**Background**

We are a craft-toy brand that sells make-and-paint kits through large retailers and has them made under contract. We want a wooden walking robot kit: a small two-legged figure that a child of 8 or older builds, paints and sets walking across a table. Children lose interest in kits that need glue, and parents send back the ones that fall over.

**Goals**

- The robot walks on two feet, driven by a battery, at 20 mm/s or more on a level table.
- It stays upright on a table that is 3 degrees out of level in any direction.
- It runs on 3 V, takes about 0.6 W while walking, and walks for 8 hours on one set of cells from any supermarket.
- A child builds it within an hour, with one small cross-head screwdriver and no glue or soldering.
- The child can change the cells without taking the figure apart.
- The front offers a broad flat face and chest for water-based paint.

**Constraints**

- The built robot stays within 160 mm in length, width and height, at every point of its step and including any wires.
- It weighs 150 g at most, with cells.
- It is for indoor use on tables and smooth floors. It will be picked up, turned over and held while running.
- It must pass ASTM F963 for ages 8 and up. Loose metal lying on the battery must not easily bridge its poles.
- We plan 30,000 kits a year. The figure's outline changes each season, so tooling tied to one outline must pay for itself within that season.
- The kit should leave the factory at about 4.50 US dollars, boxed, so that it can sell for 10 to 12. Processes and suppliers are open.

The designer's answer:

**Keeping 130 grams over one foot**

A two-legged walker stands on one foot most of the time, so I start there. I budget 130 g, or 1.3 N, all of it on one foot while the other swings. Either the body rocks sideways over each foot, which needs tuning and a good floor, or each foot reaches under the middle of the body. I choose the second. Each foot is a runner with a crossbar at each end. The legs' mid-planes are 49 mm apart and each bar is 66 mm long, so its inner arm passes the centre line by 33 − 24.5 = 8.5 mm. With the weight about 55 mm up, a 3 degree slope moves it 55 × tan 3° = 2.9 mm.

The bars of the two feet now overlap across the middle and must not strike each other. I make the runner unequal, 56 mm one way from the leg and 30 mm the other, and turn the right leg round. The left foot is long in front, the right one long behind, and the bars are staggered by 26 mm. One leg shape still serves both sides. I estimate about 6 mm between passing bars, and about 2 mm with all play and tolerances against me. The short end is also the left heel. I estimate that the weight stays about 9 mm ahead of it as it lands. Both figures need a test.

**One motor, two cranks, no knees**

Two motors would allow steering, but a second one adds 29 g and takes the robot to 159 g, over the limit. One motor with a shaft out of both sides drives two cranks half a turn apart. Each leg turns on a crank screw 5 mm off the shaft, and a slot higher up slides on a fixed guide screw. A rocker link could replace the slot, but it adds a piece and another pivot to each leg.

The guide stands 26.5 mm above the shaft and 5 mm behind it, so its distance from the crank screw runs from 22 to 32 mm. The 17.5 mm slot leaves the 3 mm bush 1.3 mm spare at the top and 3.2 mm at the bottom. The leg leans between 0 and 21 degrees. The sole, 34 mm below the crank screw, therefore sweeps 10 + 34 × sin 21° = 22 mm fore and aft.

For torque I take the whole weight on a toe bar 59 mm ahead, with the guide at its nearest: 1.3 × 59 / 22 = 3.5 N at the guide. The crank screw feels about the same, and 3.5 N × 5 mm is 0.017 N m. With friction I allow 0.03 N m at brief peaks, and I estimate 0.007 on average. The common yellow TT gear motor, 48:1 at 3 V, gives 0.015 N m continuously and 0.04 at stall, at up to about 100 rpm. If a turn carries the robot only 20 mm, 20 mm/s needs 60 rpm. A motor and gears of our own could be smaller, but the cost aim rules them out.

The shaft must lie across the body, so the motor either lies fore and aft or stands up. Lying down, its heavy can would sit 25 to 45 mm from the shaft, out towards the end of the short foot. I stand it nose down behind the chest.

For 8 hours at 0.6 W the cells must give 0.2 A × 8 h = 1.6 Ah. AAA cells hold roughly 1 Ah and AA cells about 2 Ah, so it is two AAs. Their box is 58 mm long and the legs are only 46 mm apart inside, so it stands upright too, in a bay on the back.

**Flat wood that grips itself**

Solid wood would split at narrow tongues, so everything wooden is 3 mm plywood: 27 pieces in 14 shapes. Steel-rule dies would cut faster, but they can't make fine slits and they tie us to one outline. I choose laser cutting. At roughly 5 m of cut a kit and 20 mm/s, 30,000 kits take about 2,100 hours, and a new figure needs only a new file.

The joints have to hold without glue. Tenons are 0.1 mm wider than their mortises and carry one or two 0.25 mm slits, a single pass of the beam, so they can spring. Only the arms' wrists are merely scored, and 0.02 mm wider. Where a piece enters an open notch from the side, a small head on the tenon stops it pulling out. Sheet thickness varies, so the closed mortises in the body have 0.15 mm to spare across it. The ten 1.6 mm pilots are drilled, to give the thread-cutting screws a clean wall.

Two motor plates are bolted against the gearbox and plug into the figure plate in front and the bulkhead behind. Those two stand 24 mm apart, which leaves the 22 mm crank discs 1 mm at each side.

**Eight millimetres of flats**

The motor's shaft offers 8 mm of flats at each end. A collar, a hub and a disc, each 3 mm, make 9 mm, so the shaft ends 1 mm under the disc's face and a screw in its end draws the stack against the shoulder. Two layers of 4 mm sheet would end flush and leave the screw nothing to pull. At the motor's own stall torque the crank screw would see 0.04 / 0.005 = 8 N. It cuts its thread through the disc and 2.2 mm into the hub. The guide screw likewise passes through the arm into the motor plate, so neither hangs from one thin sheet.

Running a leg directly on a thread would saw the wood, and a screw left loose enough to let it turn would back out. Each screw is therefore driven tight on a 3.5 mm flanged brass bush, and the leg runs on that with 0.5 mm end play. Plywood washers under the bushes carry the legs past the shaft screws' heads.

**Wires and building**

The motor, the battery box with its switch and fuse, and the leads are bought ready. The leads rise through the bay's roof and join above and behind the head with single-pole plugs, so the child solders nothing. Crossing the pairs reverses the motor.

A child who grips the legs can stall the motor, and with no fuse it would draw about 1 A for as long as they hold on. A fuse in a lead would miss metal lying across the box's outer poles, so it sits between the two cells. The strip that joins them is in two halves, and the box's maker solders a resettable fuse across the 1.4 mm gap. It holds 0.35 A, against 0.2 A for walking, and trips at 0.75 A. I allow it 0.5 ohm on top of the motor's 3 ohms. A stall then draws 3 / 3.5 = 0.86 A and gives 0.034 N m, still above the 0.03 of the peaks, and walking loses 0.1 V. The margins are thin: the peaks themselves briefly reach about 0.75 A, and cells worn below about 2.6 V may not trip it. Below the same 0.75 × 3.5 = 2.6 V the motor no longer reaches 0.03 N m; without the fuse it would do so down to 0.75 × 3 = 2.25 V. The cells' own resistance, about 0.3 ohm for a fresh pair, already cuts the stall to 3 / 3.8 = 0.79 A and 0.032 N m. An alkaline AA gives most of its charge below 1.3 V, so 2.6 V comes early in the 8 hours.

The child bolts the plates to the motor, plugs them into the bulkhead and adds the figure plate, then the bay's roof, floor and sides, and the arms. The cranks, washers, bushes and legs follow, each leg with its two crossbars already pressed on. Last come the battery box, gate and plugs. To change cells, part the plugs, lift the gate out of its hooks and draw the box out.

**Check against the brief**

- Speed, 20 mm/s: to be tested. I expect 20 to 32 mm a turn, depending on the floor.
- Upright at 3 degrees: to be tested. On one foot the weight may shift 8.5 mm sideways and moves 2.9 mm; the 9 mm at the heel is an estimate.
- 3 V: met, with two 1.5 V cells in series. 0.6 W: to be tested. 8 hours: probably missed as drawn. 1.6 Ah is close to what an AA gives, and with the fuse the peaks may stall the motor once the cells fall below about 2.6 V. The peak torque must first come down, by a smaller crank, though that shortens the step; a shorter toe alone would use up the gap between passing crossbars.
- One screwdriver, no glue or solder: met; fingers hold the two nuts. Building within an hour: to be tested.
- Cells changed with the figure whole: met.
- Face to paint: met, with a head 44 mm wide and a chest up to 43.5 mm. Joints must be kept free of paint.
- Size: met, against 160 mm each way. 115 mm wide, under 140 mm long at full stride, under 140 mm high over the leads.
- Mass: met, about 130 g against 150 g, by adding up the pieces.
- Picked up, turned over and held while running: to be tested. Upside down, only the grip of its tongues keeps the gate on its hooks; if it slips, it needs a catch.
- ASTM F963: to be tested. A rib parts the battery's poles, the switch blade's end is insulated, and a resettable fuse sits between the two cells. Tests must show that it carries the brief peaks of walking and trips with the legs held or the outer poles bridged, and that a stall on cells too worn to trip it stays safe. If such a stall isn't safe, the fuse must trip at a lower current.
- Seasonal outline: met, with no tooling tied to it.
- Cost: not costed. The stock motor and battery box, the single sheet thickness and the shared shapes serve it; the fuse, which the stock box lacks, adds to it. Parts, laser time and packing must be priced against the 4.50 dollars before release.

The weak spots are the running time, the small gap between passing crossbars and the unequal feet, which will probably make it walk in a curve. It will also climb slopes slowly.

design.py (build123d, millimetres) builds the pieces and their assembly, and ends with product, the parts list, where each made piece names the folder of its shop programs. Its other words: bodies: what moves as one, the first standing still; joins: how the copies of a body hold; joints: a tree, each at 0 in the pose drawn; holds_by: the pair that keeps a setting, or hand, or load; stops: copies that meet at the end of a range; loops: pins that close a linkage; couples: gears, screws, belts and cables; cables: drawn only; order: each copy with the way it comes from, and how far; show: about six seconds of the product at work; along: threaded on before the wire is fixed; yearly: how many are made in a year; spec: the ratings, loads, sizes and flows of such a product; drives: what moves each axis; balances: it walks, flies, swims or balances; unit: two parts of one bought reducer or screw. Part 1 of 2:

FILE: design.py
"""Two-legged walking robot, a plug-together kit of laser-cut plywood with one gear motor."""
import math

from build123d import *


# Sizes on the body are measured from the middle of the output shaft: x to the robot's left, y back, z up.

# Plywood and its joints
PLY = 3  # each lot of sheets is measured, and the joints are cut to that thickness
GRIP = 0.1  # a slit tenon is this much wider than its mortise; the kerf is set on a test joint for each lot
PLAY = 0.15  # room for the scatter of the sheet's thickness, in mortises and under heads
TENON, WIDE_TENON = 5, 10
SLIT, SLIT_ROOT = 0.25, 1.5  # the slit that lets a tenon spring, and how far it runs past the shoulder
BARB, HEAD_L = 0.5, 1  # the head of a tenon in an open notch
SCORE = 0.3  # depth of a scored line
LEAD_IN = 0.3
PILOT = 1.6
HEAD_END = PLY + PLAY + HEAD_L

# Faces of the TT gear motor that the wood is cut to
CASE_X = 9.4  # half the gearbox's width
SHAFT_D, SHAFT_FLATS, SHAFT_L, FLAT_L = 5.4, 3.7, 37, 8  # TT output shaft
SHAFT_BORE, SHAFT_BORE_L = 1.8, 6  # for a screw in each end
SHOULDER_X = SHAFT_L / 2 - FLAT_L  # where the flats begin
MOUNT_Y, MOUNT_Z, MOUNT_D = 8.75, 20, 3.1  # TT mounting holes for M3, 17.5 apart
PEG_D, PEG_H = 4, 2  # TT locating boss, over the gear pin on one side

# Figure plate
HEAD_W, HEAD_BOTTOM, HEAD_TOP = 44, 36.5, 67.5
EAR_R, EAR_Z = 4, 53
NECK_W = 35
CHEST_TOP_W, CHEST_BOTTOM_W, CHEST_BOTTOM, CHEST_TOP, CHEST_R = 41, 43.5, 5, 35.5, 2.5
SKIRT_W, SKIRT_DROP = 37.5, 15

# Motor plates
PLATE_X = CASE_X  # inner face; two bolts draw the plates on to the gearbox
PLATE_Y = 12  # half the room between figure plate and bulkhead
PLATE_BOTTOM = -11
PLATE_TOP = 46
TENON_Z = (3.5, 29)
COLLAR_HOLE, PEG_HOLE, BOLT_HOLE = 10, 4.3, 3.2
HORN_W, KEEPER_L, KEEPER_H, KEEPER_PLAY = 4, 3, 3, 1  # a keeper reaches through the bulkhead and over the battery holder

# Battery bay
BAY_X = SHOULDER_X + 2 * PLY  # inner face of the bay sides, the arms and the crank discs
BAY_FRONT, BAY_BACK, BAY_BOTTOM, BAY_TOP = PLATE_Y + PLY, 31.5, -12.5, 57.5
BAY_TENON_Z = (13, 42)  # the lower one, which stands clear of the crank disc
END_TENON_X, END_EAR = 10, 7.5
LEAD_SLOT_L, LEAD_SLOT_W = 21, 5.5  # for the leads in the roof, and the holder's rivets in the floor
NOTCH_Z, NOTCH_DEPTH = 48.5, 3.5
HOOK_BACK, HOOK_R = 39.5, 2
HOOK_SEAT, HOOK_TOP = 6.5, 15
GATE_W, GATE_BOTTOM, GATE_TOP, GATE_R, GATE_PLAY = 49, 1, 22, 2, 0.3
TONGUE_W, TONGUE_L = 2.5, 14  # the springs with which the gate grips the bay sides

# Arms and hands; the hand's sizes run forward from the chest
ARM_H = 9
WRIST_GRIP = 0.02  # light, as the wrist can't spring; the guide screw ties the arm to the motor plate
GUIDE_Y, GUIDE_Z = 5, 26.5
WRIST_L, HAND_L, PALM_DROP, PALM_L = 4, 20.5, 4.5, 11.5
THUMB_ROOT, THUMB_KNUCKLE, THUMB_TIP, THUMB_H = 9, 7.5, 14.5, 7.5
THUMB_BACK_R, THUMB_R, FINGER_TOP_R, FINGER_R, PALM_R, WRIST_R = 5, 1.2, 3, 8, 7, 1

# Cranks
DISC_D, CRANK_R = 22, 5
WASHER_D, SCREW_HOLE = 8, 2.4
HUB_D = 10
COLLAR_D = 9
BORE_PLAY = 0.1  # on the round of the output shaft; the flats are a push fit

# Brass bushes, clamped by the screws, on which the legs turn and slide
BUSH_D, BUSH_L, BUSH_FLANGE_D, BUSH_FLANGE_T = 3, 3.5, 4.5, 0.3
BUSH_PLAY, END_PLAY = 0.25, BUSH_L - PLY

# Legs and feet
LEG_W, LEG_H, LEG_R = 12.5, 72, 5
PIVOT_H = 34  # sole to crank screw
SLOT_W, SLOT_L, SLOT_H = BUSH_D + BUSH_PLAY, 17.5, 60
RUNNER_H = 9
RUNNER_LONG, RUNNER_SHORT = 56, 30
FOOT_TENON_H = 5
BAR_L, BAR_TIP_H, BAR_ROOT_H, BAR_TIP_R = 66, 3.2, 4.3, 3
HUMP_W, HUMP_H, HUMP_R, HUMP_ROOT_R = 11, 15.5, 5, 4

# Tapping screws, PWB 2.3: washer head with cross recess, flat end
SCREW_D, SCREW_PITCH, SCREW_HEAD_D, SCREW_HEAD_H, SCREW_RIM_D, SCREW_RIM_T = 2.3, 1, 4.2, 1.9, 5, 0.5
CRANK_SCREW_L = 12  # through the disc into the hub
GUIDE_SCREW_L = 16  # through the arm into the motor plate
SHAFT_SCREW_L = 6  # into the end of the output shaft

# Motor bolts, ISO 7045 M3 with ISO 4032 nuts
BOLT_D, BOLT_L, BOLT_HEAD_D, BOLT_HEAD_H, NUT_FLATS, NUT_H = 3, 30, 5.6, 2.4, 5.5, 2.4

# TT gear motor, 48:1, with double shaft
CASE_Y, CASE_NOSE, CASE_TOP, CASE_R = 11.2, -11, 26, 4
CASE_WALL = 1.2
TAB_T, TAB_W, TAB_L, TAB_HOLE = 3, 5.2, 5.5, 2.6
COLLAR_X, COLLAR_TOP, LUG_Z, STRAP_W, STRAP_T = 8.6, 37, 31, 6, 0.8
CASE_SCREW_Y, CASE_SCREW_Z, CASE_SCREW_D, CASE_SCREW_L = 5.6, 22.6, 2, 14
AXLE_D, AXLE_L, RUN = 2, 24, 0.1  # steel axles of the gears, and the play on them
MODULE, BACKLASH = 0.5, 0.05
PINION_TEETH, CROWN_TEETH, SMALL_TEETH, LARGE_TEETH, LAST_TEETH, OUTPUT_TEETH = 8, 24, 15, 30, 9, 36
CROWN_PINION_X, CROWN_DISC_X = (-8, -4), (-4, -2.7)  # where each wheel lies across the case
IDLER_WHEEL_X, IDLER_PINION_X, IDLER_HUB_X = (-6.6, -4.4), (2.4, 4.6), (-7.3, 4.6)
THIRD_WHEEL_X, THIRD_PINION_X = (2.8, 4.4), (4.4, 8.1)
CROWN_TOOTH_ROOT, CROWN_TOOTH_TIP, CROWN_TOOTH_L = 1.1, 0.3, 0.9
GEAR_PIN_Z = MODULE * (SMALL_TEETH + LARGE_TEETH) / 2
THIRD_RATIO = -OUTPUT_TEETH / LAST_TEETH
IDLER_RATIO = -THIRD_RATIO * LARGE_TEETH / SMALL_TEETH
CROWN_RATIO = -IDLER_RATIO * LARGE_TEETH / SMALL_TEETH
ROTOR_RATIO = CROWN_RATIO * CROWN_TEETH / PINION_TEETH
MOTOR_Z, CAN_D, CAN_FLATS, CAN_L, CAN_WALL, CAP_L = 25, 20, 15, 20, 0.6, 5  # size 130 motor
FRONT_BOSS_D, REAR_BOSS_D, BOSS_H = 6, 10, 1.8
ARMATURE_D, ARMATURE_Z, ARMATURE_L, POLE_W, COMMUTATOR_D = 12.8, 5, 9, 2.2, 3.6
ROTOR_FRONT, ROTOR_L, PINION_Z, COMMUTATOR_L = -9.5, 37.5, (-8.6, -4), 6
AIR_GAP, SHOE_T, MAGNET_W, MAGNET_L, COIL_T, COIL_L, CAP_WALL = 0.3, 1, 12, 13, 1.5, 2.5, 1
TAG_X, TAG_Y, TAG_Z, TAG_T, TAG_W = 10, 5.5, 22.5, 0.2, 2

# Open holder for two AA cells (IEC R6) with a blade switch; it stands in the bay, and comes out for a change of cells
HOLDER_W, HOLDER_L, HOLDER_H, HOLDER_FLOOR, HOLDER_END, HOLDER_LIP = 31.8, 58, 16, 1.2, 1.5, 2.5
HOLDER_HOLE, HOLDER_PITCH, HOLDER_R, FINGER_GAP = 3.3, 16, 3, 15
CELL_D, CELL_L, CELL_X, CELL_CAP_D, CELL_CAP_H = 14.3, 50.3, 7.45, 5.1, 1.2
SPRING_WIRE, SPRING_TIP_D, SPRING_TAIL = 0.6, 4.8, 2
CONTACT_T, CONTACT_D, EYELET_D, EYELET_HEAD = 0.5, 8, 2.5, 4.5
FUSE_L, FUSE_W, FUSE_T, LINK_GAP = 3.2, 2.5, 0.7, 1.4  # resettable fuse, size 1210, across the gap in the cell link
BLADE_L, BLADE_W, BLADE_LIFT, FORK_AT, FORK_LUG = 22, 4, 0.3, 8, 2.5
KNOB_AT, KNOB_WALL, KNOB_GRIP = 15, 1, 0.06  # the insulated end of the blade, outside the bay whether on or off
BLADE_OFF, BLADE_SWING = 90, 45
RIB_X, RIB_T, RIB_H = -4.2, 1, 3  # the wall between the two poles
HOLDER_Z = BAY_BOTTOM + PLY + HOLDER_L / 2
KEEPER_Z = HOLDER_Z + HOLDER_L / 2 + KEEPER_PLAY
CELL_Y = HOLDER_FLOOR + CELL_D / 2
LEAD_SLOT_Y = BAY_FRONT + CELL_Y
ROOM_END = HOLDER_L / 2 - HOLDER_END
SPRING_L = 2 * (ROOM_END - CONTACT_T) - CELL_L

# Leads, 26 AWG, with single-pole 2.54 mm plugs
LEAD_D, PLUG_W, PLUG_L, PLUG_PIN, PLUG_PIN_L = 1.2, 2.54, 14, 0.64, 6
LATCH_W, LATCH_L, LATCH_DEPTH, LATCH_AT, PLUG_TWIST = 1.6, 5, 0.4, 6.5, -130
PLUG_POSE = {"black": ((6.5, 18, 80.5), -22, 35), "red": ((20, 22, 81), -10, 68)}  # middle, heading, lean from upright

CRANK_ANGLE = 15
SIDES = (1, -1)
ABOVE, BELOW = (Align.CENTER, Align.CENTER, Align.MIN), (Align.CENTER, Align.CENTER, Align.MAX)


def rounded(*corners):
    """A face from corners (x, y) or (x, y, radius)."""
    with BuildSketch() as face:
        with BuildLine():
            FilletPolyline([c[:2] for c in corners], radius=[c[2] if len(c) > 2 else 0 for c in corners], close=True)
        make_face()
    return face.sketch


def span(x0, x1, y0, y1):
    """A rectangle between two x and two y."""
    with BuildSketch() as face:
        with Locations(((x0 + x1) / 2, (y0 + y1) / 2)):
            Rectangle(abs(x1 - x0), abs(y1 - y0))
    return face.sketch


def tenon(width):
    """A tenon one ply long that points to +x from its shoulder, with a lead-in."""
    half = (width + GRIP) / 2
    return rounded((0, -half), (PLY - LEAD_IN, -half), (PLY, LEAD_IN - half), (PLY, half - LEAD_IN), (PLY - LEAD_IN, half), (0, half))


def headed_tenon(width):
    """A tenon for an open notch: it goes in sideways, and its small head stands behind the far face."""
    half, head, neck = (width + GRIP) / 2, width / 2 + BARB, PLY + PLAY
    return rounded((0, -half), (neck, -half), (neck, -head), (HEAD_END, -head, LEAD_IN), (HEAD_END, head, LEAD_IN), (neck, head), (neck, half), (0, half))


def notch(width, depth=PLY):
    """An open notch that runs in toward -x from an edge, with a lead-in."""
    half = width / 2
    return rounded((0, -half - LEAD_IN), (0, half + LEAD_IN), (-LEAD_IN, half), (-depth, half), (-depth, -half), (-LEAD_IN, -half))


def slits(width):
    """One slit in a narrow tenon, two in a wide one."""
    with BuildSketch() as face:
        with Locations((-SLIT_ROOT, 0)):
            with GridLocations(0, width / 2, 1, 2 if width == WIDE_TENON else 1):
                Rectangle(SLIT_ROOT + HEAD_END, SLIT, align=(Align.MIN, Align.CENTER))
    return face.sketch


def both_edges(x, *heights):
    """Places on the left and right edges, each with its x pointing outward."""
    return [Location((side * x, z), 90 - 90 * side) for side in SIDES for z in heights]


def hub(diameter):
    with BuildSketch() as face:
        Circle(diameter / 2)
    return face.sketch


def two_flats(diameter, flats):
    """A circle with flats above and below."""
    with BuildSketch() as face:
        Circle(diameter / 2)
        Rectangle(diameter + 1, flats, mode=Mode.INTERSECT)
    return face.sketch


def shaft_hole():
    """For the TT output shaft: it is pushed on by hand, and the flats drive."""
    return two_flats(SHAFT_D + BORE_PLAY, SHAFT_FLATS)


def teeth(count, first):
    """An involute spur gear, 20 degrees, with its first tooth at that angle."""
    pitch = MODULE * count / 2
    base, root, tip = pitch * math.cos(math.radians(20)), pitch - 1.25 * MODULE, pitch + 0.9 * MODULE
    involute = lambda r: math.sqrt(max((r / base) ** 2 - 1, 0)) - math.acos(min(base / r, 1))
    half = lambda r: math.degrees((math.pi * MODULE / 2 - BACKLASH) / (2 * pitch) + involute(pitch) - involute(r))
    flank = (max(base, root), (max(base, root) + tip) / 2, tip)
    with BuildSketch() as face:
        with BuildLine():
            for k in range(count):
                at = lambda r, side, k=k: Vector(r, 0).rotate(Axis.Z, first + 360 * k / count + side * half(r))
                for side in SIDES:
                    ThreePointArc(*(at(r, side) for r in flank))
                    if root < base:
                        Line(at(root, side), at(base, side))
                Line(at(tip, -1), at(tip, 1))
                Line(at(root, 1), at(root, -1, k + 1))
        make_face()
    return face.sketch


# Plywood pieces: each lies flat, from z = 0 to PLY


def make_figure_plate():
    with BuildPart() as part:
        with BuildSketch():
            add(span(-HEAD_W / 2, HEAD_W / 2, HEAD_BOTTOM, HEAD_TOP))
            with Locations([(side * HEAD_W / 2, EAR_Z) for side in SIDES]):
                Circle(EAR_R)
            add(span(-NECK_W / 2, NECK_W / 2, CHEST_TOP, HEAD_BOTTOM))
            add(rounded((-CHEST_BOTTOM_W / 2, CHEST_BOTTOM, CHEST_R), (CHEST_BOTTOM_W / 2, CHEST_BOTTOM, CHEST_R),
                        (CHEST_TOP_W / 2, CHEST_TOP, CHEST_R), (-CHEST_TOP_W / 2, CHEST_TOP, CHEST_R)))
            with Locations((0, CHEST_BOTTOM)):
                Ellipse(SKIRT_W / 2, SKIRT_DROP)
            with Locations([(side * (PLATE_X + PLY / 2), z) for side in SIDES for z in TENON_Z]):
                Rectangle(PLY + PLAY, TENON, mode=Mode.SUBTRACT)
            with Locations(both_edges(BAY_X, GUIDE_Z)):  # notches for the wrists, with a wider mouth
                add(rounded((0, -TENON / 2), (PLY, -TENON / 2), (2 * PLY, -TENON / 2 - 2 * LEAD_IN), (2 * PLY, TENON / 2 + 2 * LEAD_IN),
                            (PLY, TENON / 2), (0, TENON / 2)), mode=Mode.SUBTRACT)
        extrude(amount=PLY)
    return part.part


def make_motor_plate():
    keeper, top = BAY_FRONT + KEEPER_L, KEEPER_Z + KEEPER_H
    with BuildPart() as part:
        with BuildSketch():
            add(span(-PLATE_Y, PLATE_Y, PLATE_BOTTOM, PLATE_TOP))
            add(rounded((PLATE_Y - HORN_W, PLATE_TOP), (PLATE_Y, PLATE_TOP), (PLATE_Y, KEEPER_Z), (keeper, KEEPER_Z, KEEPER_PLAY),
                        (keeper, top, KEEPER_PLAY), (PLATE_Y - HORN_W, top, KEEPER_PLAY)))
            add(span(BAY_FRONT - HEAD_END - LEAD_IN, PLATE_Y, PLATE_BOTTOM, BAY_BOTTOM + PLY + LEAD_IN), mode=Mode.SUBTRACT)  # room for the floor's tenon
            with Locations(both_edges(PLATE_Y, *TENON_Z)):
                add(tenon(TENON))
                add(slits(TENON), mode=Mode.SUBTRACT)
            Circle(COLLAR_HOLE / 2, mode=Mode.SUBTRACT)
            with Locations((0, GEAR_PIN_Z)):
                Circle(PEG_HOLE / 2, mode=Mode.SUBTRACT)  # TT locating boss
            with Locations([(side * MOUNT_Y, MOUNT_Z) for side in SIDES]):
                Circle(BOLT_HOLE / 2, mode=Mode.SUBTRACT)  # TT mounting holes
            with Locations((GUIDE_Y, GUIDE_Z)):
                Circle(PILOT / 2, mode=Mode.SUBTRACT)
        extrude(amount=PLY)
    return part.part


def make_bulkhead():
    edge, plate = BAY_X + PLY, PLATE_X + PLY / 2
    with BuildPart() as part:
        with BuildSketch():
            add(span(-edge, edge, BAY_BOTTOM, BAY_TOP))
            with Locations(both_edges(plate, *TENON_Z)):
                Rectangle(PLY + PLAY, TENON, mode=Mode.SUBTRACT)
            with Locations(both_edges(plate, KEEPER_Z + KEEPER_H / 2)):
                Rectangle(PLY + PLAY, KEEPER_H + PLAY, mode=Mode.SUBTRACT)
            with Locations(both_edges(edge, *BAY_TENON_Z)):
                add(notch(WIDE_TENON), mode=Mode.SUBTRACT)
            with Locations(both_edges(edge, GUIDE_Z)):
                add(notch(TENON), mode=Mode.SUBTRACT)
            with Locations([Location((side * END_TENON_X, z), out) for side in SIDES for z, out in ((BAY_BOTTOM, -90), (BAY_TOP, 90))]):
                add(notch(WIDE_TENON), mode=Mode.SUBTRACT)
        extrude(amount=PLY)
    return part.part


def make_bay_side():
    ear, hook = BAY_BACK - END_EAR, BAY_BACK + PLY + GATE_PLAY
    with BuildPart() as part:
        with BuildSketch():
            add(span(BAY_FRONT, BAY_BACK, BAY_BOTTOM, BAY_TOP))
            add(rounded((BAY_BACK, BAY_BOTTOM), (HOOK_BACK, BAY_BOTTOM, HOOK_R), (HOOK_BACK, HOOK_TOP, HOOK_R),
                        (hook, HOOK_TOP, HOOK_R / 2), (hook, HOOK_SEAT), (BAY_BACK, HOOK_SEAT)))
            for z in (BAY_BOTTOM, BAY_TOP - PLY):  # for the ears of floor and roof
                add(span(ear, BAY_BACK, z, z + PLY), mode=Mode.SUBTRACT)
            add(span(BAY_BACK - NOTCH_DEPTH, BAY_BACK, NOTCH_Z - PLY / 2, NOTCH_Z + PLY / 2), mode=Mode.SUBTRACT)
            add(span(BAY_FRONT, PLATE_Y + HEAD_END + LEAD_IN, GUIDE_Z - ARM_H / 2, GUIDE_Z + ARM_H / 2), mode=Mode.SUBTRACT)  # room for the arm's tenon
            with Locations([Location((BAY_FRONT, z), 180) for z in BAY_TENON_Z]):
                add(headed_tenon(WIDE_TENON))
                add(slits(WIDE_TENON), mode=Mode.SUBTRACT)
        extrude(amount=PLY)
    return part.part


def make_bay_end():
    """Roof and floor of the bay; the floor is gripped at all four corners."""
    with BuildPart() as part:
        with BuildSketch():
            add(span(-BAY_X, BAY_X, BAY_FRONT, BAY_BACK))
            with Locations(both_edges(BAY_X, BAY_BACK - END_EAR / 2)):
                add(tenon(END_EAR))
                add(slits(END_EAR), mode=Mode.SUBTRACT)
            with Locations([Location((side * END_TENON_X, BAY_FRONT), -90) for side in SIDES]):
                add(headed_tenon(WIDE_TENON))
                add(slits(WIDE_TENON), mode=Mode.SUBTRACT)
            with Locations((0, LEAD_SLOT_Y)):
                SlotOverall(LEAD_SLOT_L, LEAD_SLOT_W, mode=Mode.SUBTRACT)
        extrude(amount=PLY)
    return part.part


def make_battery_gate():
    """It is pushed down behind the hooks, shuts the holder in and ties the bay sides together."""
    jaw = BAY_X + GRIP / 2
    with BuildPart() as part:
        with BuildSketch():
            with Locations((0, (GATE_BOTTOM + GATE_TOP) / 2)):
                RectangleRounded(GATE_W, GATE_TOP - GATE_BOTTOM, GATE_R)
            with Locations([Location((side * (BAY_X + PLY / 2), GATE_BOTTOM), -90) for side in SIDES]):
                add(notch(PLY - GRIP, HOOK_SEAT - GATE_BOTTOM), mode=Mode.SUBTRACT)
            with Locations([(side * x, GATE_BOTTOM) for side in SIDES for x in (jaw + SLIT / 2, jaw - TONGUE_W - SLIT / 2)]):
                Rectangle(SLIT, TONGUE_L, align=(Align.CENTER, Align.MIN), mode=Mode.SUBTRACT)
        extrude(amount=PLY)
    return part.part


def make_arm():
    chest, top, bottom = -PLATE_Y - PLY - PLAY, GUIDE_Z + ARM_H / 2, GUIDE_Z - ARM_H / 2
    with BuildPart() as part:
        with BuildSketch():
            add(span(-PLATE_Y, PLATE_Y, bottom, top))
            with Locations(((chest - PLATE_Y) / 2, GUIDE_Z)):
                Rectangle(PLY + PLAY, TENON + WRIST_GRIP)
            add(rounded((chest, bottom), (chest, top), (chest - WRIST_L, top, WRIST_R),
                        (chest - THUMB_KNUCKLE, top + THUMB_H, THUMB_BACK_R), (chest - THUMB_TIP, top + THUMB_H, THUMB_R),
                        (chest - THUMB_ROOT, top, WRIST_R), (chest - HAND_L, top, FINGER_TOP_R), (chest - HAND_L, bottom, FINGER_R),
                        (chest - PALM_L, bottom - PALM_DROP, PALM_R), (chest - WRIST_L, bottom, WRIST_R)))
            with Locations((PLATE_Y, GUIDE_Z)):
                add(headed_tenon(TENON))
                add(slits(TENON), mode=Mode.SUBTRACT)
            with Locations((GUIDE_Y, GUIDE_Z)):
                Circle(PILOT / 2, mode=Mode.SUBTRACT)
        extrude(amount=PLY)
        with BuildSketch(Plane.XY.offset(PLY)):  # the slit in the wrist is only scored
            add(span(chest, -PLATE_Y + SLIT_ROOT, GUIDE_Z - SLIT / 2, GUIDE_Z + SLIT / 2))
        extrude(amount=-SCORE, mode=Mode.SUBTRACT)
    return part.part


def make_crank_collar():
    """It stops on the shoulder of the flats, inside the motor plate's hole, and holds hub and disc off the plate."""
    with BuildPart() as part:
        with BuildSketch():
            Circle(COLLAR_D / 2)
            add(shaft_hole(), mode=Mode.SUBTRACT)
        extrude(amount=PLY)
    return part.part


def make_crank_hub():
    """It shares the torque and the crank screw's thread with the disc."""
    with BuildPart() as part:
        with BuildSketch():
            with Locations((0, -CRANK_R / 2)):
                SlotCenterToCenter(CRANK_R, HUB_D, rotation=90)  # the end round the screw
            add(shaft_hole(), mode=Mode.SUBTRACT)
            with Locations((0, -CRANK_R)):
                Circle(PILOT / 2, mode=Mode.SUBTRACT)
        extrude(amount=PLY)
    return part.part


def make_crank_disc():
    """The shaft ends 1 mm under its face, so that the shaft screw draws disc, hub and collar against the shoulder."""
    with BuildPart() as part:
        with BuildSketch():
            Circle(DISC_D / 2)
            add(shaft_hole(), mode=Mode.SUBTRACT)
            with Locations([(0, side * CRANK_R) for side in SIDES]):
                Circle(PILOT / 2, mode=Mode.SUBTRACT)
        extrude(amount=PLY)
    return part.part


def make_leg_washer():
    with BuildPart() as part:
        with BuildSketch():
            Circle(WASHER_D / 2)
            Circle(SCREW_HOLE / 2, mode=Mode.SUBTRACT)
        extrude(amount=PLY)
    return part.part


def make_crank_washer():
    with BuildPart() as part:
        add(make_leg_washer())
        with Locations((0, CRANK_R)):  # a flat that clears the shaft screw's head
            Box(WASHER_D, SCREW_RIM_D + BORE_PLAY, PLY, align=ABOVE, mode=Mode.SUBTRACT)
    return part.part


def make_leg():
    """Both legs; the right one is turned round, which staggers the crossbars."""
    half = LEG_W / 2
    with BuildPart() as part:
        with BuildSketch():
            add(rounded((-RUNNER_LONG, 0), (RUNNER_SHORT, 0), (RUNNER_SHORT, RUNNER_H), (half, RUNNER_H, LEG_R), (half, LEG_H - half),
                        (-half, LEG_H - half), (-half, RUNNER_H, LEG_R), (-RUNNER_LONG, RUNNER_H)))
            with Locations((0, LEG_H - half)):
                Circle(half)
            with Locations(Location((RUNNER_SHORT, FOOT_TENON_H), 0), Location((-RUNNER_LONG, FOOT_TENON_H), 180)):
                add(tenon(TENON))
                add(slits(TENON), mode=Mode.SUBTRACT)
            with Locations((0, PIVOT_H)):
                Circle((BUSH_D + BUSH_PLAY) / 2, mode=Mode.SUBTRACT)
            with Locations((0, SLOT_H)):
                SlotOverall(SLOT_L, SLOT_W, rotation=90, mode=Mode.SUBTRACT)
        extrude(amount=PLY)
    return part.part


def make_crossbar():
    half = [(BAR_L / 2, 0), (BAR_L / 2, BAR_TIP_H, BAR_TIP_R), (HUMP_W / 2, BAR_ROOT_H, HUMP_ROOT_R), (HUMP_W / 2, HUMP_H, HUMP_R)]
    with BuildPart() as part:
        with BuildSketch():
            add(rounded(*half, *((-x, *rest) for x, *rest in reversed(half))))
            with Locations((0, FOOT_TENON_H)):
                Rectangle(PLY, TENON, mode=Mode.SUBTRACT)  # no play, so that the bar can't roll
        extrude(amount=PLY)
    return part.part


# Bought: screws, nuts, bushes and pins


def make_screw(length, d, head, high, pointed=False):
    end, taper = (0.1 * d, 0.8 * d) if pointed else (0.4 * d, 0.1 * d)
    with BuildPart() as part:
        with BuildSketch(Plane.XZ):
            add(rounded((0, -length), (end, -length), (d / 2, taper - length), (d / 2, 0), (head / 2, 0), (head / 2, high, 0.6 * high), (0, high)))
        revolve(axis=Axis.Z)
        for plane in (Plane.XZ, Plane.YZ):  # cross recess
            with BuildSketch(plane):
                Polygon((-0.3 * head, high), (-0.1 * head, 0.3 * high), (0.1 * head, 0.3 * high), (0.3 * head, high), align=None)
            extrude(amount=0.06 * head, both=True, mode=Mode.SUBTRACT)
    return part.part


def make_washer_screw(length):
    with BuildPart() as part:
        add(make_screw(length, SCREW_D, SCREW_HEAD_D, SCREW_HEAD_H))
        Cylinder(SCREW_RIM_D / 2, SCREW_RIM_T, align=ABOVE)
    return part.part


def make_nut():
    with BuildPart() as part:
        with BuildSketch():
            RegularPolygon(NUT_FLATS / 2, 6, major_radius=False, rotation=30)
            Circle(BOLT_D / 2, mode=Mode.SUBTRACT)
        extrude(amount=NUT_H)
    return part.part


def make_leg_bush():
    """The screw tightens on its end; the leg runs free between its flange and the screw's head."""
    with BuildPart() as part:
        Cylinder(BUSH_FLANGE_D / 2, BUSH_FLANGE_T, align=ABOVE)
        Cylinder(BUSH_D / 2, BUSH_FLANGE_T + BUSH_L, align=ABOVE)
        Hole(SCREW_HOLE / 2)
    return part.part


def make_pin(d, length):
    with BuildPart() as part:
        with BuildSketch():
            Circle(d / 2)
        extrude(amount=length)
        chamfer(part.edges().filter_by(GeomType.CIRCLE), d / 10)
    return part.part


# Bought: the gear motor. Gears are built along z, which lies along the body's x; the motor from its front face.


def make_case_half(side):
    room_y, room_x = CASE_Y - CASE_WALL, CASE_X - CASE_WALL
    with BuildPart() as part:
        with BuildSketch(Plane.YZ):
            add(rounded((-CASE_Y, CASE_NOSE, CASE_R), (CASE_Y, CASE_NOSE, CASE_R), (CASE_Y, CASE_TOP), (-CASE_Y, CASE_TOP)))
        extrude(amount=side * CASE_X)
        with BuildSketch(Plane.XY.offset(CASE_TOP)):  # collar round the motor
            Circle(CASE_Y)
            add(span(0, side * COLLAR_X, -CASE_Y - 1, CASE_Y + 1), mode=Mode.INTERSECT)
        extrude(amount=COLLAR_TOP - CASE_TOP)
        with BuildSketch(Plane.YZ):  # nose tab
            add(rounded((-TAB_W / 2, CASE_NOSE), (-TAB_W / 2, CASE_NOSE - TAB_L, 1), (TAB_W / 2, CASE_NOSE - TAB_L, 1), (TAB_W / 2, CASE_NOSE)))
            with Locations((0, CASE_NOSE - TAB_L / 2)):
                Circle(TAB_HOLE / 2, mode=Mode.SUBTRACT)
        extrude(amount=side * TAB_T / 2)
        with BuildSketch(Plane.YZ.offset(side * COLLAR_X)):  # lug for the strap
            with Locations((0, LUG_Z)):
                Rectangle(STRAP_W / 2, STRAP_W / 2)
        extrude(amount=side * STRAP_T)
        with BuildSketch(Plane.YZ):  # room for the gears, round the screw bosses
            add(rounded((-room_y, CASE_NOSE + CASE_WALL, CASE_R - CASE_WALL), (room_y, CASE_NOSE + CASE_WALL, CASE_R - CASE_WALL),
                        (room_y, MOTOR_Z - CASE_WALL), (-room_y, MOTOR_Z - CASE_WALL)))
            for edge in SIDES:
                add(span(edge * (CASE_SCREW_Y - CASE_SCREW_D), edge * CASE_Y, MOUNT_Z, CASE_TOP), mode=Mode.SUBTRACT)
                with Locations((edge * MOUNT_Y, MOUNT_Z)):
                    Circle(MOUNT_D / 2 + CASE_WALL, mode=Mode.SUBTRACT)
        extrude(amount=side * room_x, mode=Mode.SUBTRACT)
        with BuildSketch(Plane.XY.offset(MOTOR_Z)):  # seat of the can
            add(two_flats(CAN_D, CAN_FLATS), rotation=90)
        extrude(amount=CAN_L, mode=Mode.SUBTRACT)
        with Locations((0, 0, MOTOR_Z)):
            Cylinder(FRONT_BOSS_D / 2, 3 * CASE_WALL, mode=Mode.SUBTRACT)
        with BuildSketch(Plane.YZ):  # bearing, mounting holes, screw holes
            Circle((SHAFT_D + RUN) / 2)
            with Locations([(edge * MOUNT_Y, MOUNT_Z) for edge in SIDES]):
                Circle(MOUNT_D / 2)
            with Locations([(edge * CASE_SCREW_Y, CASE_SCREW_Z) for edge in SIDES]):
                Circle(CASE_SCREW_D / 2)
        extrude(amount=side * CASE_X, mode=Mode.SUBTRACT)
        with Locations(Plane.YZ):  # seat of the gear pin
            with Locations((0, GEAR_PIN_Z)):
                Cylinder(AXLE_D / 2, 2 * room_x + CASE_WALL, mode=Mode.SUBTRACT)
        if side > 0:
            with BuildSketch(Plane.YZ.offset(CASE_X)):
                with Locations([(edge * CASE_SCREW_Y, CASE_SCREW_Z) for edge in SIDES]):
                    Circle(0.9 * CASE_SCREW_D)
            extrude(amount=-CASE_WALL, mode=Mode.SUBTRACT)
            with BuildSketch(Plane.YZ.offset(CASE_X)):  # locating boss
                with Locations((0, GEAR_PIN_Z)):
                    Circle(PEG_D / 2)
            extrude(amount=PEG_H)
    return part.part


def make_gear(stages, bore):
    """A cluster gear: stages (section, from, to) along z, on a plain bore."""
    with BuildPart() as part:
        for section, start, end in stages:
            with BuildSketch(Plane.XY.offset(start)):
                add(section)
            extrude(amount=end - start)
        Cylinder(bore / 2, 2 * CASE_X, mode=Mode.SUBTRACT)
    return part.part


def make_crown_gear():
    pitch, face = MODULE * CROWN_TEETH / 2, CROWN_DISC_X[1]
    root, tip, top = CROWN_TOOTH_ROOT / 2, CROWN_TOOTH_TIP / 2, face + 2.1 * MODULE
    with BuildPart() as part:
        add(make_gear([(teeth(SMALL_TEETH, -90 + 180 / SMALL_TEETH), *CROWN_PINION_X), (hub(2 * pitch + 3 * MODULE), *CROWN_DISC_X),
                       (hub(2 * AXLE_D), face, THIRD_WHEEL_X[0] - RUN)], AXLE_D + RUN))
        for k in range(CROWN_TEETH):  # face teeth, which the motor's pinion drives
            with BuildSketch(Plane.YZ.rotated((0, 0, 90 + 360 * (k + 0.5) / CROWN_TEETH)).offset(pitch - MODULE / 2)):
                Polygon((-root, face), (root, face), (tip, top), (-tip, top), align=None)
            extrude(amount=CROWN_TOOTH_L)
    return part.part


def make_idler_gear():
    return make_gear([(hub(3 * AXLE_D), *IDLER_HUB_X), (teeth(LARGE_TEETH, 90), *IDLER_WHEEL_X), (teeth(SMALL_TEETH, 90), *IDLER_PINION_X)], AXLE_D + RUN)


def make_third_gear():
    return make_gear([(teeth(LARGE_TEETH, -90 + 180 / LARGE_TEETH), *THIRD_WHEEL_X), (teeth(LAST_TEETH, -90 + 180 / LAST_TEETH), *THIRD_PINION_X)], AXLE_D + RUN)


def make_shaft_end(start, gear=False):
    """One end of the output shaft, from start outward; the left one is moulded with the output gear."""
    with BuildPart() as part:
        with BuildSketch(Plane.XY.offset(start)):
            add(teeth(OUTPUT_TEETH, 90) if gear else hub(SHAFT_D + 2 * CASE_WALL))
        extrude(amount=CASE_X - CASE_WALL - RUN - start)
        with BuildSketch(Plane.XY.offset(start)):
            Circle(SHAFT_D / 2)
        extrude(amount=SHOULDER_X - start)
        with BuildSketch(Plane.XY.offset(SHOULDER_X)):
            add(two_flats(SHAFT_D, SHAFT_FLATS))
        extrude(amount=FLAT_L)
        chamfer(part.faces().sort_by(Axis.Z)[-1].edges(), 2 * RUN)
        Cylinder(AXLE_D / 2, AXLE_L, mode=Mode.SUBTRACT)
        with Locations((0, 0, SHAFT_L / 2)):
            Hole(SHAFT_BORE / 2, SHAFT_BORE_L)
    return part.part


def make_motor_can():
    with BuildPart() as part:
        with BuildSketch():
            add(two_flats(CAN_D, CAN_FLATS), rotation=90)
        extrude(amount=CAN_L)
        with BuildSketch():
            Circle(FRONT_BOSS_D / 2)
        extrude(amount=-BOSS_H)
        with BuildSketch(Plane.XY.offset(CAN_WALL)):
            add(two_flats(CAN_D - 2 * CAN_WALL, CAN_FLATS - 2 * CAN_WALL), rotation=90)
        extrude(amount=CAN_L, mode=Mode.SUBTRACT)
        Cylinder((AXLE_D + RUN / 2) / 2, CAN_L, mode=Mode.SUBTRACT)
    return part.part


def make_magnet():
    with BuildPart() as part:
        with BuildSketch(Plane.XY.offset(ARMATURE_Z + (ARMATURE_L - MAGNET_L) / 2)):
            Circle(CAN_D / 2 - CAN_WALL)
            Circle(ARMATURE_D / 2 + AIR_GAP, mode=Mode.SUBTRACT)
            add(span(-MAGNET_W / 2, MAGNET_W / 2, 0, CAN_D), mode=Mode.INTERSECT)
        extrude(amount=MAGNET_L)
    return part.part


def make_brush(side):
    """A brush leaf that lies on the commutator and ends outside as a solder tag."""
    touch = (COMMUTATOR_D + TAG_T) / 2
    path = [(TAG_X, TAG_Y), (TAG_Y, TAG_Y), (COMMUTATOR_D, touch), (-touch, touch)]
    with BuildPart() as part:
        with BuildSketch(Plane.XY.offset(TAG_Z)):
            add(rounded(*((x, side * (y + TAG_T / 2)) for x, y in path), *((x, side * (y - TAG_T / 2)) for x, y in reversed(path))))
        extrude(amount=TAG_W / 2, both=True)
    return part.part


def make_end_cap():
    with BuildPart() as part:
        with BuildSketch(Plane.XY.offset(CAN_L)):
            add(two_flats(CAN_D, CAN_FLATS), rotation=90)
        extrude(amount=CAP_L)
        fillet(part.faces().sort_by(Axis.Z)[-1].edges(), CAP_WALL)
        with BuildSketch(Plane.XY.offset(CAN_L + CAP_L)):
            Circle(REAR_BOSS_D / 2)
        extrude(amount=BOSS_H)
        with BuildSketch(Plane.XY.offset(CAN_L)):
            add(two_flats(CAN_D - 2 * CAP_WALL, CAN_FLATS - 2 * CAP_WALL), rotation=90)
        extrude(amount=CAP_L - CAP_WALL, mode=Mode.SUBTRACT)
        Cylinder((AXLE_D + RUN / 2) / 2, 3 * CAN_L, mode=Mode.SUBTRACT)
        for side in SIDES:
            add(make_brush(side), mode=Mode.SUBTRACT)
    return part.part


def make_rotor():
    with BuildPart() as part:
        with BuildSketch(Plane.XY.offset(ROTOR_FRONT)):
            Circle(AXLE_D / 2)
        extrude(amount=ROTOR_L)
        with BuildSketch(Plane.XY.offset(CAN_WALL + RUN)):  # thrust collar
            Circle(AXLE_D)
        extrude(amount=ARMATURE_Z)
        with BuildSketch(Plane.XY.offset(ARMATURE_Z)):  # three poles
            Circle(ARMATURE_D / 2)
            Circle(ARMATURE_D / 2 - SHOE_T, mode=Mode.SUBTRACT)
            with PolarLocations(ARMATURE_D / 2, 3, start_angle=60):
                Rectangle(3 * SHOE_T, POLE_W, mode=Mode.SUBTRACT)
            with PolarLocations((ARMATURE_D - SHOE_T) / 4, 3):
                Rectangle((ARMATURE_D - SHOE_T) / 2, POLE_W)
            Circle(AXLE_D)
        extrude(amount=ARMATURE_L)
    return part.part


def make_coil():
    with BuildPart() as part:
        with BuildSketch(Plane.YZ.offset(AXLE_D + RUN)):
            with Locations((0, ARMATURE_Z + ARMATURE_L / 2)):
                RectangleRounded(POLE_W + 2 * COIL_T, ARMATURE_L + 2 * COIL_T, COIL_T)
                Rectangle(POLE_W, ARMATURE_L, mode=Mode.SUBTRACT)
        extrude(amount=COIL_L)
    return part.part


def make_commutator():
    with BuildPart() as part:
        with BuildSketch(Plane.XY.offset(CAN_L + CAP_L - CAP_WALL - RUN)):
            Circle(COMMUTATOR_D / 2)
            Circle(AXLE_D / 2, mode=Mode.SUBTRACT)
        extrude(amount=-COMMUTATOR_L)
    return part.part


def make_motor_pinion():
    return make_gear([(teeth(PINION_TEETH, 180), *PINION_Z)], AXLE_D)


def make_motor_strap():
    top, foot = CAN_L + CAP_L, LUG_Z - MOTOR_Z
    with BuildPart() as part:
        with BuildSketch(Plane.XZ):
            outer = COLLAR_X + STRAP_T
            add(rounded((-outer, foot - STRAP_W / 2), (-outer, top + STRAP_T, 2), (outer, top + STRAP_T, 2), (outer, foot - STRAP_W / 2)))
            add(rounded((-COLLAR_X, 0), (-COLLAR_X, top, 2 - STRAP_T), (COLLAR_X, top, 2 - STRAP_T), (COLLAR_X, 0)), mode=Mode.SUBTRACT)
        extrude(amount=STRAP_W / 2, both=True)
        with BuildSketch(Plane.XY.offset(top)):
            Circle(REAR_BOSS_D / 2 + 1.5)
        extrude(amount=STRAP_T)
        Cylinder(REAR_BOSS_D / 2, 3 * top, mode=Mode.SUBTRACT)
        with Locations((0, 0, foot)):
            Box(3 * COLLAR_X, STRAP_W / 2, STRAP_W / 2, mode=Mode.SUBTRACT)
    return part.part


# Bought: the battery holder, from the middle of its underside; the cells lie along z


def make_battery_holder():
    with BuildPart() as part:
        with BuildSketch():
            add(rounded((-HOLDER_W / 2, 0), (HOLDER_W / 2, 0), (HOLDER_W / 2, HOLDER_H, HOLDER_R), (-HOLDER_W / 2, HOLDER_H, HOLDER_R)))
        extrude(amount=HOLDER_L / 2, both=True)
        with BuildSketch():  # two cradles, whose lips reach past the middle of the cells
            with Locations([(side * CELL_X, CELL_Y) for side in SIDES]):
                Circle(CELL_D / 2)
            add(span(-CELL_X, CELL_X, HOLDER_FLOOR, HOLDER_H))
            add(span(-HOLDER_W, HOLDER_W, CELL_Y + HOLDER_LIP, HOLDER_H))
        extrude(amount=ROOM_END, both=True, mode=Mode.SUBTRACT)
        with Locations((0, HOLDER_H, 0)):  # finger gaps
            Box(2 * HOLDER_W, HOLDER_H + 2, FINGER_GAP, mode=Mode.SUBTRACT)
        with BuildSketch(Plane.XZ):
            with GridLocations(0, HOLDER_PITCH, 1, 3):
                Circle(HOLDER_HOLE / 2)
        extrude(amount=-HOLDER_FLOOR, mode=Mode.SUBTRACT)
        with Locations((RIB_X, HOLDER_H / 2, HOLDER_L / 2)):
            Box(RIB_T, HOLDER_H, RIB_H, align=ABOVE)
        fork = Vector(CELL_X, CELL_Y, ROOM_END) + Vector(FORK_AT, 0).rotate(Axis.Z, BLADE_OFF + BLADE_SWING)
        with Locations(fork, *((side * CELL_X, CELL_Y, end * ROOM_END) for side in SIDES for end in SIDES)):  # eyelet holes
            Cylinder(EYELET_D / 2, 3 * HOLDER_END, mode=Mode.SUBTRACT)
    return part.part


def make_cell():
    with BuildPart() as part:
        with BuildSketch(Plane.XZ):
            add(rounded((0, 0), (CELL_D / 2, 0, 0.5), (CELL_D / 2, CELL_L - CELL_CAP_H, 0.5),
                        (CELL_CAP_D / 2, CELL_L - CELL_CAP_H), (CELL_CAP_D / 2, CELL_L), (0, CELL_L)))
        revolve(axis=Axis.Z)
    return part.part


def make_cell_spring():
    with BuildPart() as part:
        with BuildSketch(Plane.XZ):
            Polygon((0, -SPRING_TAIL), (SPRING_WIRE, -SPRING_TAIL), (SPRING_WIRE, 0), (CONTACT_D / 2, 0), (SPRING_TIP_D / 2, SPRING_L),
                    (SPRING_TIP_D / 2 - SPRING_WIRE, SPRING_L), (CONTACT_D / 2 - 1.5 * SPRING_WIRE, SPRING_WIRE), (0, SPRING_WIRE), align=None)
        revolve(axis=Axis.Z)
    return part.part


def make_cell_link():
    """Half of the strip that puts the cells in series, riveted through the lower end wall."""
    with BuildPart() as part:
        with BuildSketch():
            SlotCenterToCenter(2 * CELL_X, CONTACT_D)
            add(span(-2 * CELL_X, LINK_GAP / 2, -CONTACT_D, CONTACT_D), mode=Mode.SUBTRACT)
        extrude(amount=CONTACT_T)
        with Locations((CELL_X, 0, -HOLDER_END)):
            Cylinder(EYELET_D / 2, HOLDER_END, align=ABOVE)
            Cylinder(EYELET_HEAD / 2, BLADE_LIFT, align=BELOW)
            Cylinder(SPRING_WIRE, 3 * SPRING_TAIL, mode=Mode.SUBTRACT)
    return part.part


def make_cell_fuse():
    """Soldered on both halves of the link, under the shoulder of the cell."""
    with BuildPart() as part:
        Box(FUSE_L, FUSE_W, FUSE_T, align=ABOVE)
    return part.part


def make_terminal():
    """An eyelet through the end wall; z = 0 is the wall's outside."""
    shank, head, inside = EYELET_D / 2, EYELET_HEAD / 2, -HOLDER_END - CONTACT_T
    neck = BLADE_LIFT + CONTACT_T
    with BuildPart() as part:
        with BuildSketch(Plane.XZ):
            add(rounded((0, inside), (CONTACT_D / 2, inside), (CONTACT_D / 2, -HOLDER_END), (shank, -HOLDER_END), (shank, 0), (head, 0), (head, BLADE_LIFT),
                        (shank, BLADE_LIFT), (shank, neck), (head, neck), (head, neck + CONTACT_T, 0.3), (0, neck + CONTACT_T)))
        revolve(axis=Axis.Z)
        with Locations((0, 0, inside)):
            Cylinder(SPRING_WIRE, SPRING_TAIL, align=ABOVE, mode=Mode.SUBTRACT)
    return part.part


def make_switch_blade():
    with BuildPart() as part:
        with BuildSketch(Plane.XY.offset(BLADE_LIFT)):
            with Locations((BLADE_L / 2, 0)):
                SlotCenterToCenter(BLADE_L, BLADE_W)
            Circle((EYELET_D + RUN) / 2, mode=Mode.SUBTRACT)
        extrude(amount=CONTACT_T)
    return part.part


def make_switch_knob():
    with BuildPart() as part:
        with BuildSketch(Plane.XY.offset(BLADE_LIFT - KNOB_WALL)):
            with Locations(((KNOB_AT + BLADE_L) / 2, 0)):
                Rectangle(BLADE_L - KNOB_AT, BLADE_W + 2 * KNOB_WALL)
            with Locations((BLADE_L, 0)):
                Circle(BLADE_W / 2 + KNOB_WALL)
        extrude(amount=CONTACT_T + 2 * KNOB_WALL)
        with BuildSketch(Plane.XY.offset(BLADE_LIFT)):
            with Locations((BLADE_L / 2, 0)):
                SlotCenterToCenter(BLADE_L, BLADE_W - KNOB_GRIP)
        extrude(amount=CONTACT_T, mode=Mode.SUBTRACT)
    return part.part


def make_switch_fork():
    """The jaws that the blade shuts into, with the red lead's solder lug behind them."""
    back, top = BLADE_W / 2, BLADE_LIFT + CONTACT_T
    with BuildPart() as part:
        with BuildSketch(Plane.YZ.offset(FORK_AT)):
            add(rounded((-back, 0), (back + FORK_LUG, 0), (back + FORK_LUG, BLADE_LIFT), (back + BLADE_LIFT, BLADE_LIFT), (back + BLADE_LIFT, top + BLADE_LIFT),
                        (-back, top + BLADE_LIFT), (-back, top + 0.2), (-1, top - 0.03), (back, top), (back, BLADE_LIFT), (-1, BLADE_LIFT), (-back, 0.1)))
        extrude(amount=BLADE_W / 2, both=True)
        with Locations((FORK_AT, 0, -HOLDER_END)):  # rivet
            Cylinder(EYELET_D / 2, HOLDER_END, align=ABOVE)
            Cylinder(EYELET_HEAD / 2, BLADE_LIFT, align=BELOW)
    return part.part


# Bought: cable plugs, from the face where they meet


def make_plug(male):
    with BuildPart() as part:
        with BuildSketch():
            Rectangle(PLUG_W, PLUG_W)
        extrude(amount=PLUG_L)
        with Locations((PLUG_W / 2, 0, LATCH_AT)):  # window of the contact's latch
            Box(2 * LATCH_DEPTH, LATCH_W, LATCH_L, mode=Mode.SUBTRACT)
        with BuildSketch():
            Rectangle(PLUG_PIN, PLUG_PIN)
        if male:
            extrude(amount=-PLUG_PIN_L)
        else:
            extrude(amount=PLUG_PIN_L + 1, mode=Mode.SUBTRACT)
    return part.part


# Where everything stands


def crank_screw(side):
    """The crank screw's y and z on the body."""
    return side * CRANK_R * math.sin(math.radians(CRANK_ANGLE)), -side * CRANK_R * math.cos(math.radians(CRANK_ANGLE))


def leg_tilt(side):
    """How far the leg leans back against the body."""
    y, z = crank_screw(side)
    return math.degrees(math.atan2(GUIDE_Y - y, GUIDE_Z - z))


BUSH_X = BAY_X + 2 * PLY
LEG_X = BUSH_X + BUSH_FLANGE_T + END_PLAY / 2  # inner face
SCREW_X = BUSH_X + BUSH_FLANGE_T + BUSH_L
BODY = Pos(0, 0, PIVOT_H) * Rot(leg_tilt(1), 0, 0) * Pos(0, -crank_screw(1)[0], -crank_screw(1)[1])
CRANK = BODY * Rot(CRANK_ANGLE, 0, 0)
MOTOR = BODY * Pos(0, 0, MOTOR_Z)
ROTOR = MOTOR * Rot(0, 0, ROTOR_RATIO * CRANK_ANGLE)
HOLDER = BODY * Pos(0, BAY_FRONT, HOLDER_Z)
SWITCH = HOLDER * Pos(CELL_X, CELL_Y, HOLDER_L / 2)
FORK = SWITCH * Rot(0, 0, BLADE_OFF + BLADE_SWING)
MINUS = HOLDER * Pos(-CELL_X, CELL_Y, HOLDER_L / 2)
LEG = {side: BODY * Pos(side * (LEG_X + PLY / 2), *crank_screw(side)) * Rot(-leg_tilt(side), 0, 0) * Pos(0, 0, -PIVOT_H) * Rot(0, 0, 90 - 90 * side) for side in SIDES}
PLUGS = {colour: BODY * Pos(*middle) * Rot(0, 0, heading) * Rot(0, lean, 0) for colour, (middle, heading, lean) in PLUG_POSE.items()}


def beside(side, x, y=0, z=0):
    """Stands a flat piece fore and aft, its inner face x from the middle."""
    return Pos(side * (x + PLY / 2) - PLY / 2, y, z) * Plane.YZ.location


def across(y):
    """Stands a flat piece across, its front face at y."""
    return Pos(0, y + PLY, 0) * Plane.XZ.location


def outward(side, x, y=0, z=0):
    """Points a piece's z away from the middle."""
    return Pos(side * x, y, z) * Rot(0, 0, 90 - 90 * side) * Plane.YZ.location


def geared(z, ratio):
    return BODY * Pos(0, 0, z) * Rot(ratio * CRANK_ANGLE, 0, 0) * Plane.YZ.location


def point(place, x=0, y=0, z=0):
    return list((place * Pos(x, y, z)).position)


def way(place, x, y, z):
    return list((place * Pos(x, y, z)).position - place.position)

if __name__ == "__main__":
    motor_plate, bay_side, bay_end, arm = make_motor_plate(), make_bay_side(), make_bay_end(), make_arm()
    collar, crank_hub, disc, crank_washer = make_crank_collar(), make_crank_hub(), make_crank_disc(), make_crank_washer()
    washer, bush, leg, crossbar = make_leg_washer(), make_leg_bush(), make_leg(), make_crossbar()
    crank_pin, guide_pin, shaft_screw = (make_washer_screw(length) for length in (CRANK_SCREW_L, GUIDE_SCREW_L, SHAFT_SCREW_L))
    bolt, nut = make_screw(BOLT_L, BOLT_D, BOLT_HEAD_D, BOLT_HEAD_H), make_nut()
    case_screw, magnet, coil = make_screw(CASE_SCREW_L, CASE_SCREW_D, 1.7 * CASE_SCREW_D, CASE_WALL, pointed=True), make_magnet(), make_coil()
    cell, link, spring, terminal, plug, socket = make_cell(), make_cell_link(), make_cell_spring(), make_terminal(), make_plug(True), make_plug(False)
    pin_l, inside = 2 * CASE_X - CASE_WALL, ROOM_END - CONTACT_T
    assembly = Compound(children=[
        BODY * across(PLATE_Y) * make_bulkhead(),  # Bulkhead-1
        BODY * across(-PLATE_Y - PLY) * make_figure_plate(),  # Figure plate-1
        *[BODY * beside(side, PLATE_X) * motor_plate for side in SIDES],  # Motor plate
        *[BODY * beside(side, BAY_X) * bay_side for side in SIDES],  # Bay side
        *[BODY * Pos(0, 0, z) * bay_end for z in (BAY_BOTTOM, BAY_TOP - PLY)],  # Bay end
        BODY * across(BAY_BACK + GATE_PLAY / 2) * make_battery_gate(),  # Battery gate-1
        *[BODY * beside(side, BAY_X) * arm for side in SIDES],  # Arm
        *[CRANK * beside(side, SHOULDER_X) * collar for side in SIDES],  # Crank collar
        *[CRANK * Rot(90 - 90 * side, 0, 0) * beside(side, SHOULDER_X + PLY) * crank_hub for side in SIDES],  # Crank hub
        *[CRANK * beside(side, BAY_X) * disc for side in SIDES],  # Crank disc
        *[CRANK * outward(side, BAY_X + PLY) * shaft_screw for side in SIDES],  # Shaft screw
        *[CRANK * Rot(90 - 90 * side, 0, 0) * beside(side, BAY_X + PLY, 0, -CRANK_R) * crank_washer for side in SIDES],  # Crank washer
        *[BODY * beside(side, BAY_X + PLY, GUIDE_Y, GUIDE_Z) * washer for side in SIDES],  # Leg washer
        *[BODY * outward(side, BUSH_X, *crank_screw(side)) * bush for side in SIDES],  # Leg bush
        *[BODY * outward(side, BUSH_X, GUIDE_Y, GUIDE_Z) * bush for side in SIDES],  # Leg bush
        LEG[1] * beside(1, -PLY / 2) * leg,  # Left leg-1
        LEG[-1] * beside(1, -PLY / 2) * leg,  # Right leg-1
        LEG[1] * across(RUNNER_SHORT) * crossbar,  # Bare crossbar-1
        LEG[1] * across(-RUNNER_LONG - PLY) * crossbar,  # Crossbar-1
        *[LEG[-1] * across(y) * crossbar for y in (RUNNER_SHORT, -RUNNER_LONG - PLY)],  # Crossbar
        *[BODY * outward(side, SCREW_X, *crank_screw(side)) * crank_pin for side in SIDES],  # Crank screw
        *[BODY * outward(side, SCREW_X, GUIDE_Y, GUIDE_Z) * guide_pin for side in SIDES],  # Guide screw
        *[BODY * outward(1, PLATE_X + PLY, edge * MOUNT_Y, MOUNT_Z) * bolt for edge in SIDES],  # Motor bolt
        *[BODY * outward(-1, PLATE_X + PLY, edge * MOUNT_Y, MOUNT_Z) * nut for edge in SIDES],  # Motor nut
        BODY * make_case_half(1),  # Gearbox left half-1
        BODY * make_case_half(-1),  # Gearbox right half-1
        *[BODY * outward(1, CASE_X - CASE_WALL, edge * CASE_SCREW_Y, CASE_SCREW_Z) * case_screw for edge in SIDES],  # Gearbox screw
        BODY * outward(1, -pin_l / 2, 0, GEAR_PIN_Z) * make_pin(AXLE_D, pin_l),  # Gear pin-1
        geared(GEAR_PIN_Z, CROWN_RATIO) * make_crown_gear(),  # Crown gear-1
        geared(0, IDLER_RATIO) * make_idler_gear(),  # Idler gear-1
        geared(GEAR_PIN_Z, THIRD_RATIO) * make_third_gear(),  # Third gear-1
        CRANK * outward(1, 0) * make_shaft_end(IDLER_HUB_X[1] + RUN, gear=True),  # Output gear-1
        CRANK * outward(-1, 0) * make_shaft_end(RUN - IDLER_HUB_X[0]),  # Output stub-1
        CRANK * outward(1, -AXLE_L / 2) * make_pin(AXLE_D, AXLE_L),  # Output axle-1
        MOTOR * make_motor_can(),  # Motor can-1
        *[MOTOR * Rot(0, 0, angle) * magnet for angle in (0, 180)],  # Motor magnet
        MOTOR * make_end_cap(),  # Motor end cap-1
        MOTOR * make_brush(1),  # Motor plus terminal-1
        MOTOR * make_brush(-1),  # Motor minus terminal-1
        MOTOR * make_motor_strap(),  # Motor strap-1
        ROTOR * make_rotor(),  # Motor rotor-1
        *[ROTOR * Rot(0, 0, angle) * coil for angle in (0, 120, 240)],  # Rotor coil
        ROTOR * make_commutator(),  # Commutator-1
        ROTOR * make_motor_pinion(),  # Motor pinion-1
        HOLDER * make_battery_holder(),  # Battery holder-1
        *[HOLDER * Pos(0, CELL_Y, -ROOM_END) * Rot(0, 0, 90 - 90 * side) * link for side in SIDES],  # Cell link
        HOLDER * Pos(0, CELL_Y, -inside) * make_cell_fuse(),  # Cell fuse-1
        *[place * terminal for place in (SWITCH, MINUS)],  # Holder terminal
        *[HOLDER * Pos(side * CELL_X, CELL_Y, -side * inside) * Rot(90 - 90 * side, 0, 0) * spring for side in SIDES],  # Cell spring
        *[HOLDER * Pos(side * CELL_X, CELL_Y, side * (inside - CELL_L)) * Rot(90 - 90 * side, 0, 0) * cell for side in SIDES],  # Cell
        FORK * make_switch_fork(),  # Switch contact-1
        SWITCH * Rot(0, 0, BLADE_OFF) * make_switch_blade(),  # Switch blade-1
        SWITCH * Rot(0, 0, BLADE_OFF) * make_switch_knob(),  # Switch knob-1
        *[place * Rot(0, 0, PLUG_TWIST) * plug for place in PLUGS.values()],  # Lead plug
        *[place * Rot(180, 0, 0) * socket for place in PLUGS.values()],  # Lead socket
    ])


GEAR_MOTOR = "TT gear motor 3 V 0.6 W with 48:1 gearbox, double shaft"
BATTERY_BOX = "battery holder 2 x AA 3 V with blade switch, resettable fuse and leads"
X, Y, Z = way(BODY, 1, 0, 0), way(BODY, 0, 1, 0), way(BODY, 0, 0, 1)
RIGHT, FORWARD, DOWN = way(BODY, -1, 0, 0), way(BODY, 0, -1, 0), way(BODY, 0, 0, -1)


def plywood(folder, finish="plywood"):
    return {"folder": folder, "material": "plywood", "finish": finish}


def part_of(unit, material, finish, grams):
    return {"bought": unit, "material": material, "finish": finish, "grams": grams}


def tapping_screw(length, finish, grams):
    thread = {"male": True, "d": SCREW_D, "pitch": -SCREW_PITCH, "from": [0, 0, 0], "to": [0, 0, -length]}
    return {**part_of(f"washer head tapping screw PWB {SCREW_D} x {length}", "steel C10C", finish, grams), "threads": [thread]}


def copies(name, *numbers):
    return [f"{name}-{n}" for n in numbers or (1,)]


def lead(colour, start, between, end):
    """A lead from start to end, each a point and a direction, through points on the body."""
    spots = [Vector(start[0]), *(Vector(point(BODY, *p)) for p in between), Vector(end[0])]
    middle = [["frame", list(b), list(((b - a).normalized() + (c - b).normalized()).normalized())] for a, b, c in zip(spots, spots[1:], spots[2:])]
    return {"d": LEAD_D, "finish": f"{colour} plastic", "through": [["frame", *start], *middle, ["frame", *end]]}


def plug_end(colour, side):
    return point(PLUGS[colour], z=side * PLUG_L), way(PLUGS[colour], 0, 0, 1)


def put(names, direction, travel=20):
    return {"put": names, "from": direction, "travel": travel}


NICKEL = "chrome"  # bright nickel plating
FERRITE = "dark grey plastic"  # bare sintered ceramic
GEAR_MOTOR_PARTS = {
    "Gearbox left half": ("ABS", "#f7c21e plastic", 3.8), "Gearbox right half": ("ABS", "#f7c21e plastic", 3.8),
    "Gearbox screw": ("steel C10C", "zinc steel", 0.4), "Gear pin": ("steel C45", "steel", 0.4),
    "Crown gear": ("acetal (POM)", "white plastic", 0.5), "Idler gear": ("acetal (POM)", "white plastic", 0.9),
    "Third gear": ("acetal (POM)", "white plastic", 0.4), "Output gear": ("acetal (POM)", "white plastic", 1.4),
    "Output stub": ("acetal (POM)", "white plastic", 0.3), "Output axle": ("steel C45", "steel", 0.6),
    "Motor can": ("steel DC01", "zinc steel", 5), "Motor magnet": ("ferrite", FERRITE, 1.8),
    "Motor end cap": ("PA6", "white plastic", 0.7), "Motor plus terminal": ("phosphor bronze", "brass", 0.05),
    "Motor minus terminal": ("phosphor bronze", "brass", 0.05), "Motor strap": ("PVC", "clear", 0.4),
    "Motor rotor": ("electrical steel M400-50A", "steel", 4.5), "Rotor coil": ("copper", "copper", 0.6),
    "Commutator": ("copper", "copper", 0.2), "Motor pinion": ("acetal (POM)", "white plastic", 0.05)}
BATTERY_BOX_PARTS = {
    "Battery holder": ("PP", "black plastic", 7), "Cell link": ("steel DC01", NICKEL, 0.35), "Cell fuse": ("HDPE", "black plastic", 0.02), "Holder terminal": ("brass C260", "brass", 0.4),
    "Cell spring": ("spring steel", NICKEL, 0.2), "Switch contact": ("phosphor bronze", NICKEL, 0.2), "Switch blade": ("steel DC01", NICKEL, 0.4),
    "Switch knob": ("PP", "black plastic", 0.1)}
COUNT = {"Gearbox screw": 2, "Motor magnet": 2, "Rotor coil": 3, "Holder terminal": 2, "Cell spring": 2, "Cell link": 2}
GREEN = "#00a566 paint"  # the kit is sold bare: the buyer brushes the colours on and keeps the joints clean; one colour a piece


def unit(parts):
    return [copy for name in parts for copy in copies(name, *range(1, COUNT.get(name, 1) + 1))]


def side_steps(n, side):
    """Crank, washers, bushes, leg and screws of one side."""
    out = way(BODY, side, 0, 0)
    return [*(put(copies(name, n), out) for name in ("Crank collar", "Crank hub", "Crank disc", "Shaft screw")),
            put(copies("Crank washer", n) + copies("Leg washer", n), out), put(copies("Leg bush", n, n + 2), out),
            put([f"@leg {n}"], out, 40), put(copies("Crank screw", n) + copies("Guide screw", n), out)]


product = {
    "name": "Wooden walking robot kit",
    "yearly": 30000,
